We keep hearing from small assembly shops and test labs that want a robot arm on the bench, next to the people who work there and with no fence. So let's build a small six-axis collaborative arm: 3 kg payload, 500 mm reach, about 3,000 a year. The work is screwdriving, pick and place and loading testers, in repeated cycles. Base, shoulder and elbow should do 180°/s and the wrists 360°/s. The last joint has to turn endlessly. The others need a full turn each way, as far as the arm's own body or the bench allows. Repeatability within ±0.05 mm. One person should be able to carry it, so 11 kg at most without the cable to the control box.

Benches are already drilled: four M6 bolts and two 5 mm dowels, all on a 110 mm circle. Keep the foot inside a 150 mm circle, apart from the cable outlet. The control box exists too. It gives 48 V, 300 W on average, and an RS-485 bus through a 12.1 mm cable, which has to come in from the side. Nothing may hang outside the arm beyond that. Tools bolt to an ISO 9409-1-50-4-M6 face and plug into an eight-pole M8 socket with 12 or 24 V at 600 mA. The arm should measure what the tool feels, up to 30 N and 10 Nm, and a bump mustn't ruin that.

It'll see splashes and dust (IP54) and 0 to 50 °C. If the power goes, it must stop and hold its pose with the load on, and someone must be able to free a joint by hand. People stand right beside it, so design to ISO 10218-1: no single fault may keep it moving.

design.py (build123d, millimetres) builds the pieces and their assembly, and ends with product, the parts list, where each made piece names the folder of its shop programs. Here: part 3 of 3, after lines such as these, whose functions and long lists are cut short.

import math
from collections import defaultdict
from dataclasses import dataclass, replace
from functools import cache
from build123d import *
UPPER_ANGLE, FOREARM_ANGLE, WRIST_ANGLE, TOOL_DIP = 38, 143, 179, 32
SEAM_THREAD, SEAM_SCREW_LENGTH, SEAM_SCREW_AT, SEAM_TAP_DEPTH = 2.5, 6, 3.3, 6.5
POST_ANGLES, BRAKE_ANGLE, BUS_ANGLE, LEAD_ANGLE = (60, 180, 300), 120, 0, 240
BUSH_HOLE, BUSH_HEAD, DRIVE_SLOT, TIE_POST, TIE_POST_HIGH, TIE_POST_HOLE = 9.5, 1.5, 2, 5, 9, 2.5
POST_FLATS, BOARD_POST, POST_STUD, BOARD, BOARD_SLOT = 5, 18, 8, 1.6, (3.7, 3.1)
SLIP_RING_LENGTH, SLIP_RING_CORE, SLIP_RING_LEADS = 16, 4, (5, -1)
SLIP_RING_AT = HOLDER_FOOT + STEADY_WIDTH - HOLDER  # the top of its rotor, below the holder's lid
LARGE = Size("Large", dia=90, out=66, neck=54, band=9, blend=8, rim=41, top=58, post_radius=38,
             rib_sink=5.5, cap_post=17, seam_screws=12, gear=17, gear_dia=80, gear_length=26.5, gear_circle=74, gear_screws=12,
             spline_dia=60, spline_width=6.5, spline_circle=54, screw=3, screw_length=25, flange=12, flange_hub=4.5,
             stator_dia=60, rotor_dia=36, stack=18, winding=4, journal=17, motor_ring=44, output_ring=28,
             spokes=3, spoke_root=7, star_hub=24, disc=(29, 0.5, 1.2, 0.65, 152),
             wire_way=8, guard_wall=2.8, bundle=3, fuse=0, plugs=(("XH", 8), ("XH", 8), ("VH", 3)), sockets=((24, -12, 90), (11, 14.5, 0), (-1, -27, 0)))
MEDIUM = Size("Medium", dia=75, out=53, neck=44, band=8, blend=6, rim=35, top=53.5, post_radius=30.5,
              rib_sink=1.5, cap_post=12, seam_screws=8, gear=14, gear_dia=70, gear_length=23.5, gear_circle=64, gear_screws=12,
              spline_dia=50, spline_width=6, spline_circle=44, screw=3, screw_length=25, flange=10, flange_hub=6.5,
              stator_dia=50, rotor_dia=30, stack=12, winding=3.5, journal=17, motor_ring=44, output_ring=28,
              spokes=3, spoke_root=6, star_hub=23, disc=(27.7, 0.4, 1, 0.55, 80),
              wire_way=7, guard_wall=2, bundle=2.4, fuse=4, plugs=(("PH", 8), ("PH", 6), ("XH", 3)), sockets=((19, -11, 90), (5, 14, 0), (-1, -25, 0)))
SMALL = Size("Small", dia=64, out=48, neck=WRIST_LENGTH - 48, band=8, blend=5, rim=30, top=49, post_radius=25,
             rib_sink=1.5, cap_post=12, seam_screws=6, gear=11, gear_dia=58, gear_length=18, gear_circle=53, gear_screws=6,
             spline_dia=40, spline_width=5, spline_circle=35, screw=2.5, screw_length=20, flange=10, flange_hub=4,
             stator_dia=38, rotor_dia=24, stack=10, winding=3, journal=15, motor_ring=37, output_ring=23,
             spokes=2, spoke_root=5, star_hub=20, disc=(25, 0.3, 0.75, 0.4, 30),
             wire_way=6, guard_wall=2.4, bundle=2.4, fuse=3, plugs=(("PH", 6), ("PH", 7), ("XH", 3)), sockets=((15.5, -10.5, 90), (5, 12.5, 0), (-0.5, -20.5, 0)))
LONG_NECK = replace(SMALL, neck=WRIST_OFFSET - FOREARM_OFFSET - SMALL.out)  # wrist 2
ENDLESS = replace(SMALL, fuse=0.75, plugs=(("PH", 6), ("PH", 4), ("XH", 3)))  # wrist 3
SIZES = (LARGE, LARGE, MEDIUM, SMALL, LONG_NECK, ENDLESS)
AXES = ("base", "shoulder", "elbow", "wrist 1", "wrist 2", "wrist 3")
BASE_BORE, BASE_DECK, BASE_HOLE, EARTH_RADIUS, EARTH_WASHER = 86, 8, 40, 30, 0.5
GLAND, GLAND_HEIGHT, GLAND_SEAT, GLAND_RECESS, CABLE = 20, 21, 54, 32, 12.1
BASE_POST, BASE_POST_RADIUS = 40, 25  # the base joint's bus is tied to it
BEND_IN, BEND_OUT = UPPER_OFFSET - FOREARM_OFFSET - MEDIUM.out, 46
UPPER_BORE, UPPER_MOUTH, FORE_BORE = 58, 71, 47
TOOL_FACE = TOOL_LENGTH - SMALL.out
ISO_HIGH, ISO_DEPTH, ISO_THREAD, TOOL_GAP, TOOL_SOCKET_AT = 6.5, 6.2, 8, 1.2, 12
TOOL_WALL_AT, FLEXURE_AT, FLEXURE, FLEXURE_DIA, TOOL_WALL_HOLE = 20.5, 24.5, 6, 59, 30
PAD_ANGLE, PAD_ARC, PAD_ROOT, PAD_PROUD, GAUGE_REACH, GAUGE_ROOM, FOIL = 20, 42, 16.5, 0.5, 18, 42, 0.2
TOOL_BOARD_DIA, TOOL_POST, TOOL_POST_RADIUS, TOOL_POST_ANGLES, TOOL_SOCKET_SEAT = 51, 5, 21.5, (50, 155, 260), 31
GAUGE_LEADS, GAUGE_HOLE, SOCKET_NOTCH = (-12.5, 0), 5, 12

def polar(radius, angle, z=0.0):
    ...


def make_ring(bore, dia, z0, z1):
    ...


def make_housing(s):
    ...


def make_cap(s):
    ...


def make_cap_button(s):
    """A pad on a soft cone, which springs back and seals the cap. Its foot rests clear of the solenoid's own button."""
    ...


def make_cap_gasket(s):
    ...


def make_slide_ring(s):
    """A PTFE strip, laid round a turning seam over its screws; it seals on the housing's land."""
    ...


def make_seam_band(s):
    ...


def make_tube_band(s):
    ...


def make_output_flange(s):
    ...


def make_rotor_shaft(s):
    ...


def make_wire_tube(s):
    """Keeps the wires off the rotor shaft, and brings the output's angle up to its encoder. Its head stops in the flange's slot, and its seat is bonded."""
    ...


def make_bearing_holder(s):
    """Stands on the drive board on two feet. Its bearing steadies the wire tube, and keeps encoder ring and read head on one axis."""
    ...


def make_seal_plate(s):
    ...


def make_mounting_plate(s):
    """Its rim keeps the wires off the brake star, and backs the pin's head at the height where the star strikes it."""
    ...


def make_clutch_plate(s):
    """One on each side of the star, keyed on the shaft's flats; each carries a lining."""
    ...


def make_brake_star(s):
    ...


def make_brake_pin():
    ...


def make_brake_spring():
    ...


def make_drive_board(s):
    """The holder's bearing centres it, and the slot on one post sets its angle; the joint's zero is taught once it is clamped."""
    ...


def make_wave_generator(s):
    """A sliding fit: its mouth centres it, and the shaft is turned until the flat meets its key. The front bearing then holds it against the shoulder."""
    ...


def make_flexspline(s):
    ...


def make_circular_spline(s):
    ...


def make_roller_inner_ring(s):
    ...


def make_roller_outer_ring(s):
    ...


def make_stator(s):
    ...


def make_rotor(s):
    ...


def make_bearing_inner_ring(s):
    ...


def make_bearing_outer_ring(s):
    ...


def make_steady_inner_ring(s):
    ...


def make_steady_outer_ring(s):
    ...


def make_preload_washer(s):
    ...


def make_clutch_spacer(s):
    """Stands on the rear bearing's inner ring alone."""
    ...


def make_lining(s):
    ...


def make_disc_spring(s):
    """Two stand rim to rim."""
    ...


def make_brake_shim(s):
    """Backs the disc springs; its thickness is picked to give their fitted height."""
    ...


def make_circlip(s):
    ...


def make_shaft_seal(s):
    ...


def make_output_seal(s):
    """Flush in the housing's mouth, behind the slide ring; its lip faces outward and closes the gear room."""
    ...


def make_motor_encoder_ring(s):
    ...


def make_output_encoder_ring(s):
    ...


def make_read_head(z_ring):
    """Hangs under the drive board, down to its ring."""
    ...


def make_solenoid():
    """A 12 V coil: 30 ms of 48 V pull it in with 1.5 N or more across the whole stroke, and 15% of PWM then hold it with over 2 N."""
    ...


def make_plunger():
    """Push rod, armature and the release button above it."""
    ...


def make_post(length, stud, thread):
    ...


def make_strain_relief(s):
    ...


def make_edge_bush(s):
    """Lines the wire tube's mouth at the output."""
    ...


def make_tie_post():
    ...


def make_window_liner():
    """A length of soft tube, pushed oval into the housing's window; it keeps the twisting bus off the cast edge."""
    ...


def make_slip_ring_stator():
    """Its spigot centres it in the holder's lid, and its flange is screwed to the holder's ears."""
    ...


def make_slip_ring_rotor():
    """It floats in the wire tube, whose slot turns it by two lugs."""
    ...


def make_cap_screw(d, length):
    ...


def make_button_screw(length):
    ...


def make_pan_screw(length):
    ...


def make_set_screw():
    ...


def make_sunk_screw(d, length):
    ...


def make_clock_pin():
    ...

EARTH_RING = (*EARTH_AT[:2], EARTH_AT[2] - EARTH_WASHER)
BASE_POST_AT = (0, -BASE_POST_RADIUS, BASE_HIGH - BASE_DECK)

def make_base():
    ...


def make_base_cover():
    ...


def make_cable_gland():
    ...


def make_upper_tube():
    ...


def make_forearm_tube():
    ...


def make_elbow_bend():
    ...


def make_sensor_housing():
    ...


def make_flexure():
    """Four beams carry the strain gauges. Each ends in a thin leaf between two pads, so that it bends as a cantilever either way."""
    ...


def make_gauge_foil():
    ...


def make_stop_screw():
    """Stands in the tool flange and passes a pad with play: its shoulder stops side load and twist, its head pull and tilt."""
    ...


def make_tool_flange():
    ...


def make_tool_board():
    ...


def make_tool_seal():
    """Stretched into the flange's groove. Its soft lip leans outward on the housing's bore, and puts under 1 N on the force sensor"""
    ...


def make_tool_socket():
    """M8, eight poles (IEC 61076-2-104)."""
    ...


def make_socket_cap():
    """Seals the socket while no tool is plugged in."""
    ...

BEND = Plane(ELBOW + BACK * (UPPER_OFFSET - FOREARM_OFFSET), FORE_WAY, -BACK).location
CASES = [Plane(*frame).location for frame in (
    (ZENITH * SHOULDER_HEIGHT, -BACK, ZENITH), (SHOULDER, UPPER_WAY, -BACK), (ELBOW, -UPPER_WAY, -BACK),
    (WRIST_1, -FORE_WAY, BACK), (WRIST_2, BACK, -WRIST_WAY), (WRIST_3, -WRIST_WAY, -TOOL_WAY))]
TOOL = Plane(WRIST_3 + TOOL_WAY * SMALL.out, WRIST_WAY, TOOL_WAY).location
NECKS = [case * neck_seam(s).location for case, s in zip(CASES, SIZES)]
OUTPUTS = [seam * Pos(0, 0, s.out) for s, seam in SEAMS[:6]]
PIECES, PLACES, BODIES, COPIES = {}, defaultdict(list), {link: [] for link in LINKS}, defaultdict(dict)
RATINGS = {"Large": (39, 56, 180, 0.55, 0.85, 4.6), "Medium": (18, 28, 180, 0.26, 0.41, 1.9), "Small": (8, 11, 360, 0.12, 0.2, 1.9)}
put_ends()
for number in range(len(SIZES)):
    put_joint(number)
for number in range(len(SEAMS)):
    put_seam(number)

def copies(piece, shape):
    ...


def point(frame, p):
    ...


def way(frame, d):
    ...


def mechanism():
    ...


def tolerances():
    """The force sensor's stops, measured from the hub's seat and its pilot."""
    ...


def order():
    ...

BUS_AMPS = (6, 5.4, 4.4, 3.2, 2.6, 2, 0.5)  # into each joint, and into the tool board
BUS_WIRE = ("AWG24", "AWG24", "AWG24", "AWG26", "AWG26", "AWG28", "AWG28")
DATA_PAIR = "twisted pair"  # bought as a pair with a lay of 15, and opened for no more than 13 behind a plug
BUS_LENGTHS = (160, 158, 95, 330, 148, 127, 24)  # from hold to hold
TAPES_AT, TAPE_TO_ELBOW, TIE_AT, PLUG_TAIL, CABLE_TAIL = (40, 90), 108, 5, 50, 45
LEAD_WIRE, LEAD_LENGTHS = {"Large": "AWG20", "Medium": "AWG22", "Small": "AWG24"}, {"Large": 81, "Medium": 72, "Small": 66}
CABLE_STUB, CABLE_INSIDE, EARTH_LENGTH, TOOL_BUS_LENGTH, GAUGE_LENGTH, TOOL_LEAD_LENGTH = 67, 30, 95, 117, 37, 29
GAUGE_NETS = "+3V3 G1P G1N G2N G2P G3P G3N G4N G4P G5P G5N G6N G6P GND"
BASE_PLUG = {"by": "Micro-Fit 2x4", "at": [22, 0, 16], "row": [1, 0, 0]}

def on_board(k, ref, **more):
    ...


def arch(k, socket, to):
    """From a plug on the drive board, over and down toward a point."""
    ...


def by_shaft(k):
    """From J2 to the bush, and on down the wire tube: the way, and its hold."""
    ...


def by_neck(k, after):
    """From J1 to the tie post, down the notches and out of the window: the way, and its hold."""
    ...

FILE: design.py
def bus_cores(first, last, k, supply="+48V"):
    """Net, pin at each end, wire and amps. Six- and eight-way plugs share the supply among two and three pairs of pins;
    a seven-way plug has two pairs, and an empty way between them and the data."""
    a, b, size = first // 2 - 1, last // 2 - 1, BUS_WIRE[k]
    pairs, data = min(a, b), "AWG28" if k > 2 else "AWG26"
    return [*((net, side * a + i, side * b + i, f"{size} PTFE flex {colour}", round(BUS_AMPS[k] / pairs, 2))
              for side, (net, colour) in enumerate(((supply, "red"), ("GND", "black"))) for i in range(1, pairs + 1)),
            ("RS485_A", first - 1, last - 1, f"{data} PTFE flex {DATA_PAIR} white", 0.05), ("RS485_B", first, last, f"{data} PTFE flex {DATA_PAIR} grey", 0.05)]


def harness(name, after, a, b, route, cores, **more):
    return {"name": name, "after": after, "ends": {"a": a, "b": b}, "runs": [["a", *route, "b"]],
            "wires": [[net, f"a.{i}", f"b.{j}", wire, amps] for net, i, j, wire, amps in cores], **more}


def leads(copy, frame, at, out, row, pitch):
    return {"on": copy, "by": "lead", "at": point(frame, at), "out": way(frame, out), "row": way(frame, row), "pitch": pitch}


def arm_cable():
    """In through the gland, to a plug for the base joint and to the earth screw."""
    along = lambda y: [0, y, GLAND_HEIGHT]
    cores = [(net, i, f"{wire.split('flex ')[-1]} 0.34 mm2", amps) for net, i, _, wire, amps in bus_cores(8, 8, 0)]
    return {"name": "Arm cable", "after": "Earth screw-1",
            "ends": {"box": {"by": "open", "at": along(GLAND_SEAT + 75), "out": [0, -1, 0]}, "strip": {"by": "strip", "at": along(GLAND_SEAT - 22), "along": [0, -1, 0]},
                     "plug": {**BASE_PLUG, "out": [0, 1, 0], "mates": "Bus to base.a", "after": "@base joint"},
                     "earth": {"on": "Earth screw-1", "by": "ring M4", "at": list(EARTH_RING), "out": list(polar(1, 80)), "row": [0, 0, -1]}},
            "holds": {"gland": {"by": "Cable gland-1", "at": along(GLAND_SEAT + 8), "along": [0, -1, 0]}},
            "runs": [["box", CABLE_STUB, "gland", CABLE_INSIDE, "strip"], ["strip", CABLE_TAIL, "plug"],
                     ["strip", EARTH_LENGTH, [-12, 14, 28], [-22, 18, 50], [-24, 16, 70], "earth"]],
            "cables": [{"kind": "9 core screened PVC cable with a screened twisted pair of 120 ohm", "d": CABLE, "from": "box", "to": "strip",
                        "cores": [*([net, str(i), str(i), wire, amps] for net, i, wire, amps in cores), ["PE", "9", "9", "green-yellow 0.75 mm2", 0]]}],
            "wires": [*([net, f"strip.{i}", f"plug.{i}", wire, amps] for net, i, wire, amps in cores), ["PE", "strip.9", "earth.1", "0.75 mm2 green-yellow"]]}


def base_bus():
    (route, holds), tie = by_shaft(0), Vector(BASE_POST_AT) + (0, POST_FLATS + 0.5, TIE_AT - BASE_POST)
    holds["foot tie"] = {"tie": "Base tie post-1", "at": list(tie), "along": [0, 0, -1], "after": "@base joint"}
    return harness("Bus to base", COPIES["base"]["bush"], {**BASE_PLUG, "out": [0, -1, 0], "mates": "Arm cable.plug", "after": "@base joint"},
                   on_board(0, "J2", fitted_in_place=True), [PLUG_TAIL, "foot tie", BUS_LENGTHS[0], *route[::-1]], bus_cores(8, 8, 0), holds=holds)


def joint_bus(own, other, between=()):
    """A joint's own lead. On the bench its contacts pass the wire tube and go into J2's housing, and it is tested with the joint.
    Its other plug is ready made; a cord draws it endwise through the next window before that seam is closed."""
    k = max(own, other)
    after = f"@{AXES[k]} joint"
    (down, bush), (out, tie) = by_shaft(own), by_neck(other, after)
    cores = bus_cores(SIZES[own].plugs[1][1], SIZES[other].plugs[0][1], k, "+48V_FUSED>+48V" if SIZES[own].fuse else "+48V")
    return harness(f"Bus to {AXES[k]}", COPIES[AXES[own]]["bush"], on_board(own, "J2", fitted_in_place=True), on_board(other, "J1", after=after),
                   [*down, BUS_LENGTHS[k], *between, *out[::-1]], cores, holds={**bush, **tie})


def upper_arm_bus():
    """Ready made, and taped into the tube while that is still open."""
    (first, first_tie), (last, last_tie) = by_neck(1, "@upper tube"), by_neck(2, "@elbow joint")
    tapes = {f"tape {n}": {"by": "tape", "on": "Upper arm tube-1", "at": point(NECKS[1], (2 - UPPER_BORE / 2, 0, z)), "along": way(NECKS[1], (0, 0, 1))}
             for n, z in enumerate(TAPES_AT, 1)}
    return harness("Bus to elbow", "Upper arm tube-1", on_board(1, "J1", after="@upper tube"), on_board(2, "J1", after="@elbow joint"),
                   [*first, BUS_LENGTHS[2], "tape 1", TAPES_AT[1] - TAPES_AT[0], "tape 2", TAPE_TO_ELBOW, *last[::-1]],
                   bus_cores(LARGE.plugs[0][1], MEDIUM.plugs[0][1], 2), holds={**first_tie, **tapes, **last_tie})

def harnesses():
    bend = [point(BEND, p) for p in ((0, 0, BEND_IN - 8), (BEND_OUT / 4, 0, BEND_IN / 4), (BEND_OUT, 0, 0))]
    found = [arm_cable(), base_bus(), joint_bus(1, 0), upper_arm_bus(), joint_bus(2, 3, bend), joint_bus(3, 4), joint_bus(4, 5)]
    for k, (s, axis, case) in enumerate(zip(SIZES, AXES, CASES)):
        level = s.z_stack_top + s.winding / 2 - 0.4
        winding = leads(COPIES[axis]["stator"], case, polar(s.stator_dia / 2 - 1.5, LEAD_ANGLE, level), polar(1, LEAD_ANGLE), polar(1, LEAD_ANGLE + 90), s.wire_way / 4)
        route = [point(case, polar(s.way_radius - 2, LEAD_ANGLE, level + 2)), *(point(case, polar(s.way_radius, LEAD_ANGLE, z)) for z in (s.z_plate, s.z_board + BOARD + TIE_AT)),
                 *arch(k, 2, polar(s.way_radius, LEAD_ANGLE))[::-1]]
        cores = [(f"PHASE_{p}", i, i, f"{LEAD_WIRE[s.name]} PTFE {colour}", RATINGS[s.name][5]) for i, (p, colour) in enumerate(zip("ABC", ("yellow", "blue", "brown")), 1)]
        found.append(harness(f"Motor leads, {axis}", COPIES[axis]["stator"], winding, on_board(k, "J3", after=f"@{axis} electronics"), [LEAD_LENGTHS[s.name], *route], cores))
    s, wrist, tool = SMALL, CASES[5], lambda ref, **more: {"board": "Tool board-1", "ref": ref, **more}
    colours = 2 * "white brown green yellow grey pink blue red".split()
    thin = lambda nets, size, amps: [(net, i, i, f"{size} PTFE {colour}", amps) for i, (net, colour) in enumerate(zip(nets.split(), colours), 1)]
    in_tool = lambda *points: [point(TOOL, p) for p in points]
    return found + [
        harness("Bus to slip ring", "Slip ring stator-1", on_board(5, "J2"), leads("Slip ring stator-1", wrist, (*SLIP_RING_LEADS, s.z_lid + BUSH_HEAD), (0, 0, 1), (1, 0, 0), 1.2),
                [BUS_LENGTHS[6], *arch(5, 1, SLIP_RING_LEADS)], bus_cores(4, 4, 6, "+48V_FUSED")),
        harness("Bus to tool", "@wrist 3 joint", leads("Slip ring rotor-1", OUTPUTS[5], (0, 0, s.z_lid + SLIP_RING_AT - SLIP_RING_LENGTH), (0, 0, -1), (0, 1, 0), 1), tool("J1"),
                [TOOL_BUS_LENGTH, *in_tool((0, 0, -25), (0, 0, -4), (-1, 5, 4), (0, 15, 4), (9, 17, 4), (12, 8, 3), (7, 2, 3))], bus_cores(4, 4, 6)),
        harness("Gauge leads", "Tool board-1", leads("Strain gauge foil-1", TOOL, (*GAUGE_LEADS, FLEXURE_AT + PAD_PROUD - 0.3), (0, 0, -1), (0, 1, 0), 0.7),
                tool("J2", fitted_in_place=True), [GAUGE_LENGTH, *in_tool((*GAUGE_LEADS, 14), (-11.5, 1, 6), (-10, 6, 2.5))], thin(GAUGE_NETS, "AWG32", 0.02)),
        harness("Tool socket leads", "Tool socket-1", leads("Tool socket-1", TOOL, (TOOL_SOCKET_SEAT - 6, 0, TOOL_SOCKET_AT), (-1, 0, 0), (0, 1, 0), 0.7),
                tool("J3", fitted_in_place=True), [TOOL_LEAD_LENGTH, *in_tool((17, -1, 9), (12, -6, 2.5))], thin("AI2 AI3 DI1 DI0 +24V DO1 DO0 GND", "AWG30", 0.6))]


if __name__ == "__main__":
    assembly = Compound(children=[
        *copies("Base", make_base()),  # Base
        *copies("Base cover", make_base_cover()),  # Base cover
        *copies("Countersunk screw M3x8", make_sunk_screw(3, 8)),  # Countersunk screw M3x8
        *copies("Cable gland", make_cable_gland()),  # Cable gland
        *copies("Earth washer", make_ring(4.3, 8, 0, EARTH_WASHER)),  # Earth washer
        *copies("Earth screw", make_cap_screw(4, 6)),  # Earth screw
        *copies("Base tie post", make_post(BASE_POST, 6, 7)),  # Base tie post
        *copies("Upper arm tube", make_upper_tube()),  # Upper arm tube
        *copies("Elbow bend", make_elbow_bend()),  # Elbow bend
        *copies("Forearm tube", make_forearm_tube()),  # Forearm tube
        *copies("Sensor housing", make_sensor_housing()),  # Sensor housing
        *copies("Sensor flexure", make_flexure()),  # Sensor flexure
        *copies("Strain gauge foil", make_gauge_foil()),  # Strain gauge foil
        *copies("Tool flange", make_tool_flange()),  # Tool flange
        *copies("Tool seal", make_tool_seal()),  # Tool seal
        *copies("Cap screw M3x10", make_cap_screw(3, 10)),  # Cap screw M3x10
        *copies("Overload stop screw", make_stop_screw()),  # Overload stop screw
        *copies("Tool board post", make_ring(3.2, 6, 0, TOOL_POST)),  # Tool board post
        *copies("Tool board", make_tool_board()),  # Tool board
        *copies("Button screw M3x10", make_button_screw(10)),  # Button screw M3x10
        *copies("Tool socket", make_tool_socket()),  # Tool socket
        *copies("Tool socket cap", make_socket_cap()),  # Tool socket cap
        *copies("Large housing", make_housing(LARGE)),  # Large housing
        *copies("Large cap button", make_cap_button(LARGE)),  # Large cap button
        *copies("Large cap", make_cap(LARGE)),  # Large cap
        *copies("Large cap gasket", make_cap_gasket(LARGE)),  # Large cap gasket
        *copies("Button screw M3x6", make_button_screw(6)),  # Button screw M3x6
        *copies("Large motor stator", make_stator(LARGE)),  # Large motor stator
        *copies("Large motor rotor", make_rotor(LARGE)),  # Large motor rotor
        *copies("Large rotor shaft", make_rotor_shaft(LARGE)),  # Large rotor shaft
        *copies("Large wave generator", make_wave_generator(LARGE)),  # Large wave generator
        *copies("Large flexspline", make_flexspline(LARGE)),  # Large flexspline
        *copies("Large circular spline", make_circular_spline(LARGE)),  # Large circular spline
        *copies("Large roller bearing inner ring", make_roller_inner_ring(LARGE)),  # Large roller bearing inner ring
        *copies("Large roller bearing outer ring", make_roller_outer_ring(LARGE)),  # Large roller bearing outer ring
        *copies("Cap screw M3x25", make_cap_screw(3, 25)),  # Cap screw M3x25
        *copies("Large output flange", make_output_flange(LARGE)),  # Large output flange
        *copies("Large wire tube", make_wire_tube(LARGE)),  # Large wire tube
        *copies("Large seal plate", make_seal_plate(LARGE)),  # Large seal plate
        *copies("Shaft seal 20", make_shaft_seal(LARGE)),  # Shaft seal 20
        *copies("Output seal 65", make_output_seal(LARGE)),  # Output seal 65
        *copies("Bearing 6803 inner ring", make_bearing_inner_ring(LARGE)),  # Bearing 6803 inner ring
        *copies("Bearing 6803 outer ring", make_bearing_outer_ring(LARGE)),  # Bearing 6803 outer ring
        *copies("Preload wave washer 26", make_preload_washer(LARGE)),  # Preload wave washer 26
        *copies("Large mounting plate", make_mounting_plate(LARGE)),  # Large mounting plate
        *copies("Board post", make_post(BOARD_POST, POST_STUD, 7)),  # Board post
        *copies("Cap post 17", make_post(LARGE.cap_post, 6, 7)),  # Cap post 17
        *copies("Brake spring", make_brake_spring()),  # Brake spring
        *copies("Brake pin", make_brake_pin()),  # Brake pin
        *copies("Clutch spacer 17", make_clutch_spacer(LARGE)),  # Clutch spacer 17
        *copies("Clutch plate 17", make_clutch_plate(LARGE)),  # Clutch plate 17
        *copies("Friction lining 17", make_lining(LARGE)),  # Friction lining 17
        *copies("Large brake star", make_brake_star(LARGE)),  # Large brake star
        *copies("Large brake disc spring", make_disc_spring(LARGE)),  # Large brake disc spring
        *copies("Brake shim 17", make_brake_shim(LARGE)),  # Brake shim 17
        *copies("Circlip 17", make_circlip(LARGE)),  # Circlip 17
        *copies("Brake solenoid", make_solenoid()),  # Brake solenoid
        *copies("Solenoid plunger", make_plunger()),  # Solenoid plunger
        *copies("Motor encoder ring 44", make_motor_encoder_ring(LARGE)),  # Motor encoder ring 44
        *copies("Output encoder ring 28", make_output_encoder_ring(LARGE)),  # Output encoder ring 28
        *copies("Motor encoder head", make_read_head(SMALL.z_motor_ring)),  # Motor encoder head
        *copies("Output encoder head", make_read_head(SMALL.z_output_ring)),  # Output encoder head
        *copies("Large drive board", make_drive_board(LARGE)),  # Large drive board
        *copies("Edge bush 9", make_edge_bush(LARGE)),  # Edge bush 9
        *copies("Bearing holder 18", make_bearing_holder(LARGE)),  # Bearing holder 18
        *copies("Bearing 6701 inner ring", make_steady_inner_ring(LARGE)),  # Bearing 6701 inner ring
        *copies("Bearing 6701 outer ring", make_steady_outer_ring(LARGE)),  # Bearing 6701 outer ring
        *copies("Strain relief bush 3", make_strain_relief(LARGE)),  # Strain relief bush 3
        *copies("Set screw M2x3", make_set_screw()),  # Set screw M2x3
        *copies("Pan screw M2x5", make_pan_screw(5)),  # Pan screw M2x5
        *copies("Tie post", make_tie_post()),  # Tie post
        *copies("Window bush", make_window_liner()),  # Window bush
        *copies("Medium housing", make_housing(MEDIUM)),  # Medium housing
        *copies("Medium cap button", make_cap_button(MEDIUM)),  # Medium cap button
        *copies("Medium cap", make_cap(MEDIUM)),  # Medium cap
        *copies("Medium cap gasket", make_cap_gasket(MEDIUM)),  # Medium cap gasket
        *copies("Medium motor stator", make_stator(MEDIUM)),  # Medium motor stator
        *copies("Medium motor rotor", make_rotor(MEDIUM)),  # Medium motor rotor
        *copies("Medium rotor shaft", make_rotor_shaft(MEDIUM)),  # Medium rotor shaft
        *copies("Medium wave generator", make_wave_generator(MEDIUM)),  # Medium wave generator
        *copies("Medium flexspline", make_flexspline(MEDIUM)),  # Medium flexspline
        *copies("Medium circular spline", make_circular_spline(MEDIUM)),  # Medium circular spline
        *copies("Medium roller bearing inner ring", make_roller_inner_ring(MEDIUM)),  # Medium roller bearing inner ring
        *copies("Medium roller bearing outer ring", make_roller_outer_ring(MEDIUM)),  # Medium roller bearing outer ring
        *copies("Medium output flange", make_output_flange(MEDIUM)),  # Medium output flange
        *copies("Medium wire tube", make_wire_tube(MEDIUM)),  # Medium wire tube
        *copies("Medium seal plate", make_seal_plate(MEDIUM)),  # Medium seal plate
        *copies("Output seal 55", make_output_seal(MEDIUM)),  # Output seal 55
        *copies("Medium mounting plate", make_mounting_plate(MEDIUM)),  # Medium mounting plate
        *copies("Cap post 12", make_post(SMALL.cap_post, 6, 7)),  # Cap post 12
        *copies("Medium brake star", make_brake_star(MEDIUM)),  # Medium brake star
        *copies("Medium brake disc spring", make_disc_spring(MEDIUM)),  # Medium brake disc spring
        *copies("Medium drive board", make_drive_board(MEDIUM)),  # Medium drive board
        *copies("Small housing", make_housing(SMALL)),  # Small housing
        *copies("Small cap button", make_cap_button(SMALL)),  # Small cap button
        *copies("Small cap", make_cap(SMALL)),  # Small cap
        *copies("Small cap gasket", make_cap_gasket(SMALL)),  # Small cap gasket
        *copies("Small motor stator", make_stator(SMALL)),  # Small motor stator
        *copies("Small motor rotor", make_rotor(SMALL)),  # Small motor rotor
        *copies("Small rotor shaft", make_rotor_shaft(SMALL)),  # Small rotor shaft
        *copies("Small wave generator", make_wave_generator(SMALL)),  # Small wave generator
        *copies("Small flexspline", make_flexspline(SMALL)),  # Small flexspline
        *copies("Small circular spline", make_circular_spline(SMALL)),  # Small circular spline
        *copies("Small roller bearing inner ring", make_roller_inner_ring(SMALL)),  # Small roller bearing inner ring
        *copies("Small roller bearing outer ring", make_roller_outer_ring(SMALL)),  # Small roller bearing outer ring
        *copies("Cap screw M2.5x20", make_cap_screw(2.5, 20)),  # Cap screw M2.5x20
        *copies("Small output flange", make_output_flange(SMALL)),  # Small output flange
        *copies("Small wire tube", make_wire_tube(SMALL)),  # Small wire tube
        *copies("Small seal plate", make_seal_plate(SMALL)),  # Small seal plate
        *copies("Shaft seal 18", make_shaft_seal(SMALL)),  # Shaft seal 18
        *copies("Output seal 45", make_output_seal(SMALL)),  # Output seal 45
        *copies("Bearing 6802 inner ring", make_bearing_inner_ring(SMALL)),  # Bearing 6802 inner ring
        *copies("Bearing 6802 outer ring", make_bearing_outer_ring(SMALL)),  # Bearing 6802 outer ring
        *copies("Preload wave washer 24", make_preload_washer(SMALL)),  # Preload wave washer 24
        *copies("Small mounting plate", make_mounting_plate(SMALL)),  # Small mounting plate
        *copies("Clutch spacer 15", make_clutch_spacer(SMALL)),  # Clutch spacer 15
        *copies("Clutch plate 15", make_clutch_plate(SMALL)),  # Clutch plate 15
        *copies("Friction lining 15", make_lining(SMALL)),  # Friction lining 15
        *copies("Small brake star", make_brake_star(SMALL)),  # Small brake star
        *copies("Small brake disc spring", make_disc_spring(SMALL)),  # Small brake disc spring
        *copies("Brake shim 15", make_brake_shim(SMALL)),  # Brake shim 15
        *copies("Circlip 15", make_circlip(SMALL)),  # Circlip 15
        *copies("Motor encoder ring 37", make_motor_encoder_ring(SMALL)),  # Motor encoder ring 37
        *copies("Output encoder ring 23", make_output_encoder_ring(SMALL)),  # Output encoder ring 23
        *copies("Small drive board", make_drive_board(SMALL)),  # Small drive board
        *copies("Edge bush 7", make_edge_bush(SMALL)),  # Edge bush 7
        *copies("Bearing holder 15", make_bearing_holder(SMALL)),  # Bearing holder 15
        *copies("Bearing 6700 inner ring", make_steady_inner_ring(SMALL)),  # Bearing 6700 inner ring
        *copies("Bearing 6700 outer ring", make_steady_outer_ring(SMALL)),  # Bearing 6700 outer ring
        *copies("Strain relief bush 2.4", make_strain_relief(SMALL)),  # Strain relief bush 2.4
        *copies("Wrist 3 drive board", make_drive_board(ENDLESS)),  # Wrist 3 drive board
        *copies("Long neck housing", make_housing(LONG_NECK)),  # Long neck housing
        *copies("Slip ring stator", make_slip_ring_stator()),  # Slip ring stator
        *copies("Slip ring rotor", make_slip_ring_rotor()),  # Slip ring rotor
        *copies("Countersunk screw M2.5x6", make_sunk_screw(SEAM_THREAD, SEAM_SCREW_LENGTH)),  # Countersunk screw M2.5x6
        *copies("Clocking pin", make_clock_pin()),  # Clocking pin
        *copies("Large slide ring", make_slide_ring(LARGE)),  # Large slide ring
        *copies("Large seam band", make_seam_band(LARGE)),  # Large seam band
        *copies("Medium slide ring", make_slide_ring(MEDIUM)),  # Medium slide ring
        *copies("Medium seam band", make_seam_band(MEDIUM)),  # Medium seam band
        *copies("Small slide ring", make_slide_ring(SMALL)),  # Small slide ring
        *copies("Small seam band", make_seam_band(SMALL)),  # Small seam band
        *copies("Large tube band", make_tube_band(LARGE)),  # Large tube band
        *copies("Medium tube band", make_tube_band(MEDIUM)),  # Medium tube band
        *copies("Small tube band", make_tube_band(SMALL)),  # Small tube band
    ])

    product = {
        "name": "Six-axis collaborative robot arm",
        "yearly": 3000,
        "pieces": PIECES,
        "bodies": BODIES,
        **mechanism(),
        "order": order(),
        "harnesses": harnesses(),
        "tolerances": tolerances(),
        "tools": [{"on": "Tool flange-1", "at": point(TOOL, (0, 0, TOOL_FACE)), "payload_kg": 3}],
        "stands": False,
        "mounted": ["Base-1"],
        "spec": {"grams": 10000, "volts": 48, "watts": 300, "ip": 54, "celsius": [0, 50], "mates": [["Tool flange-1", "PCD 50"], ["Base-1", "PCD 110"]]},
        "show": [{"move": {"base": 20, "shoulder": 65, "elbow": -20, "wrist 1": 44, "wrist 2": 90 - TOOL_DIP, "wrist 3": 0}, "seconds": 1.3},
                 {"move": {"shoulder": 78, "elbow": -3, "wrist 1": 74, "wrist 3": 270}, "seconds": 1.2},
                 {"move": {"base": 130, "shoulder": 65, "elbow": -20, "wrist 1": 44, "wrist 3": 0}, "seconds": 1.3},
                 {"move": {"shoulder": 78, "elbow": -3, "wrist 1": 74, "wrist 3": 270}, "seconds": 1.2},
                 {"move": {axis: 0 for axis in AXES}, "seconds": 1.6}],
    }
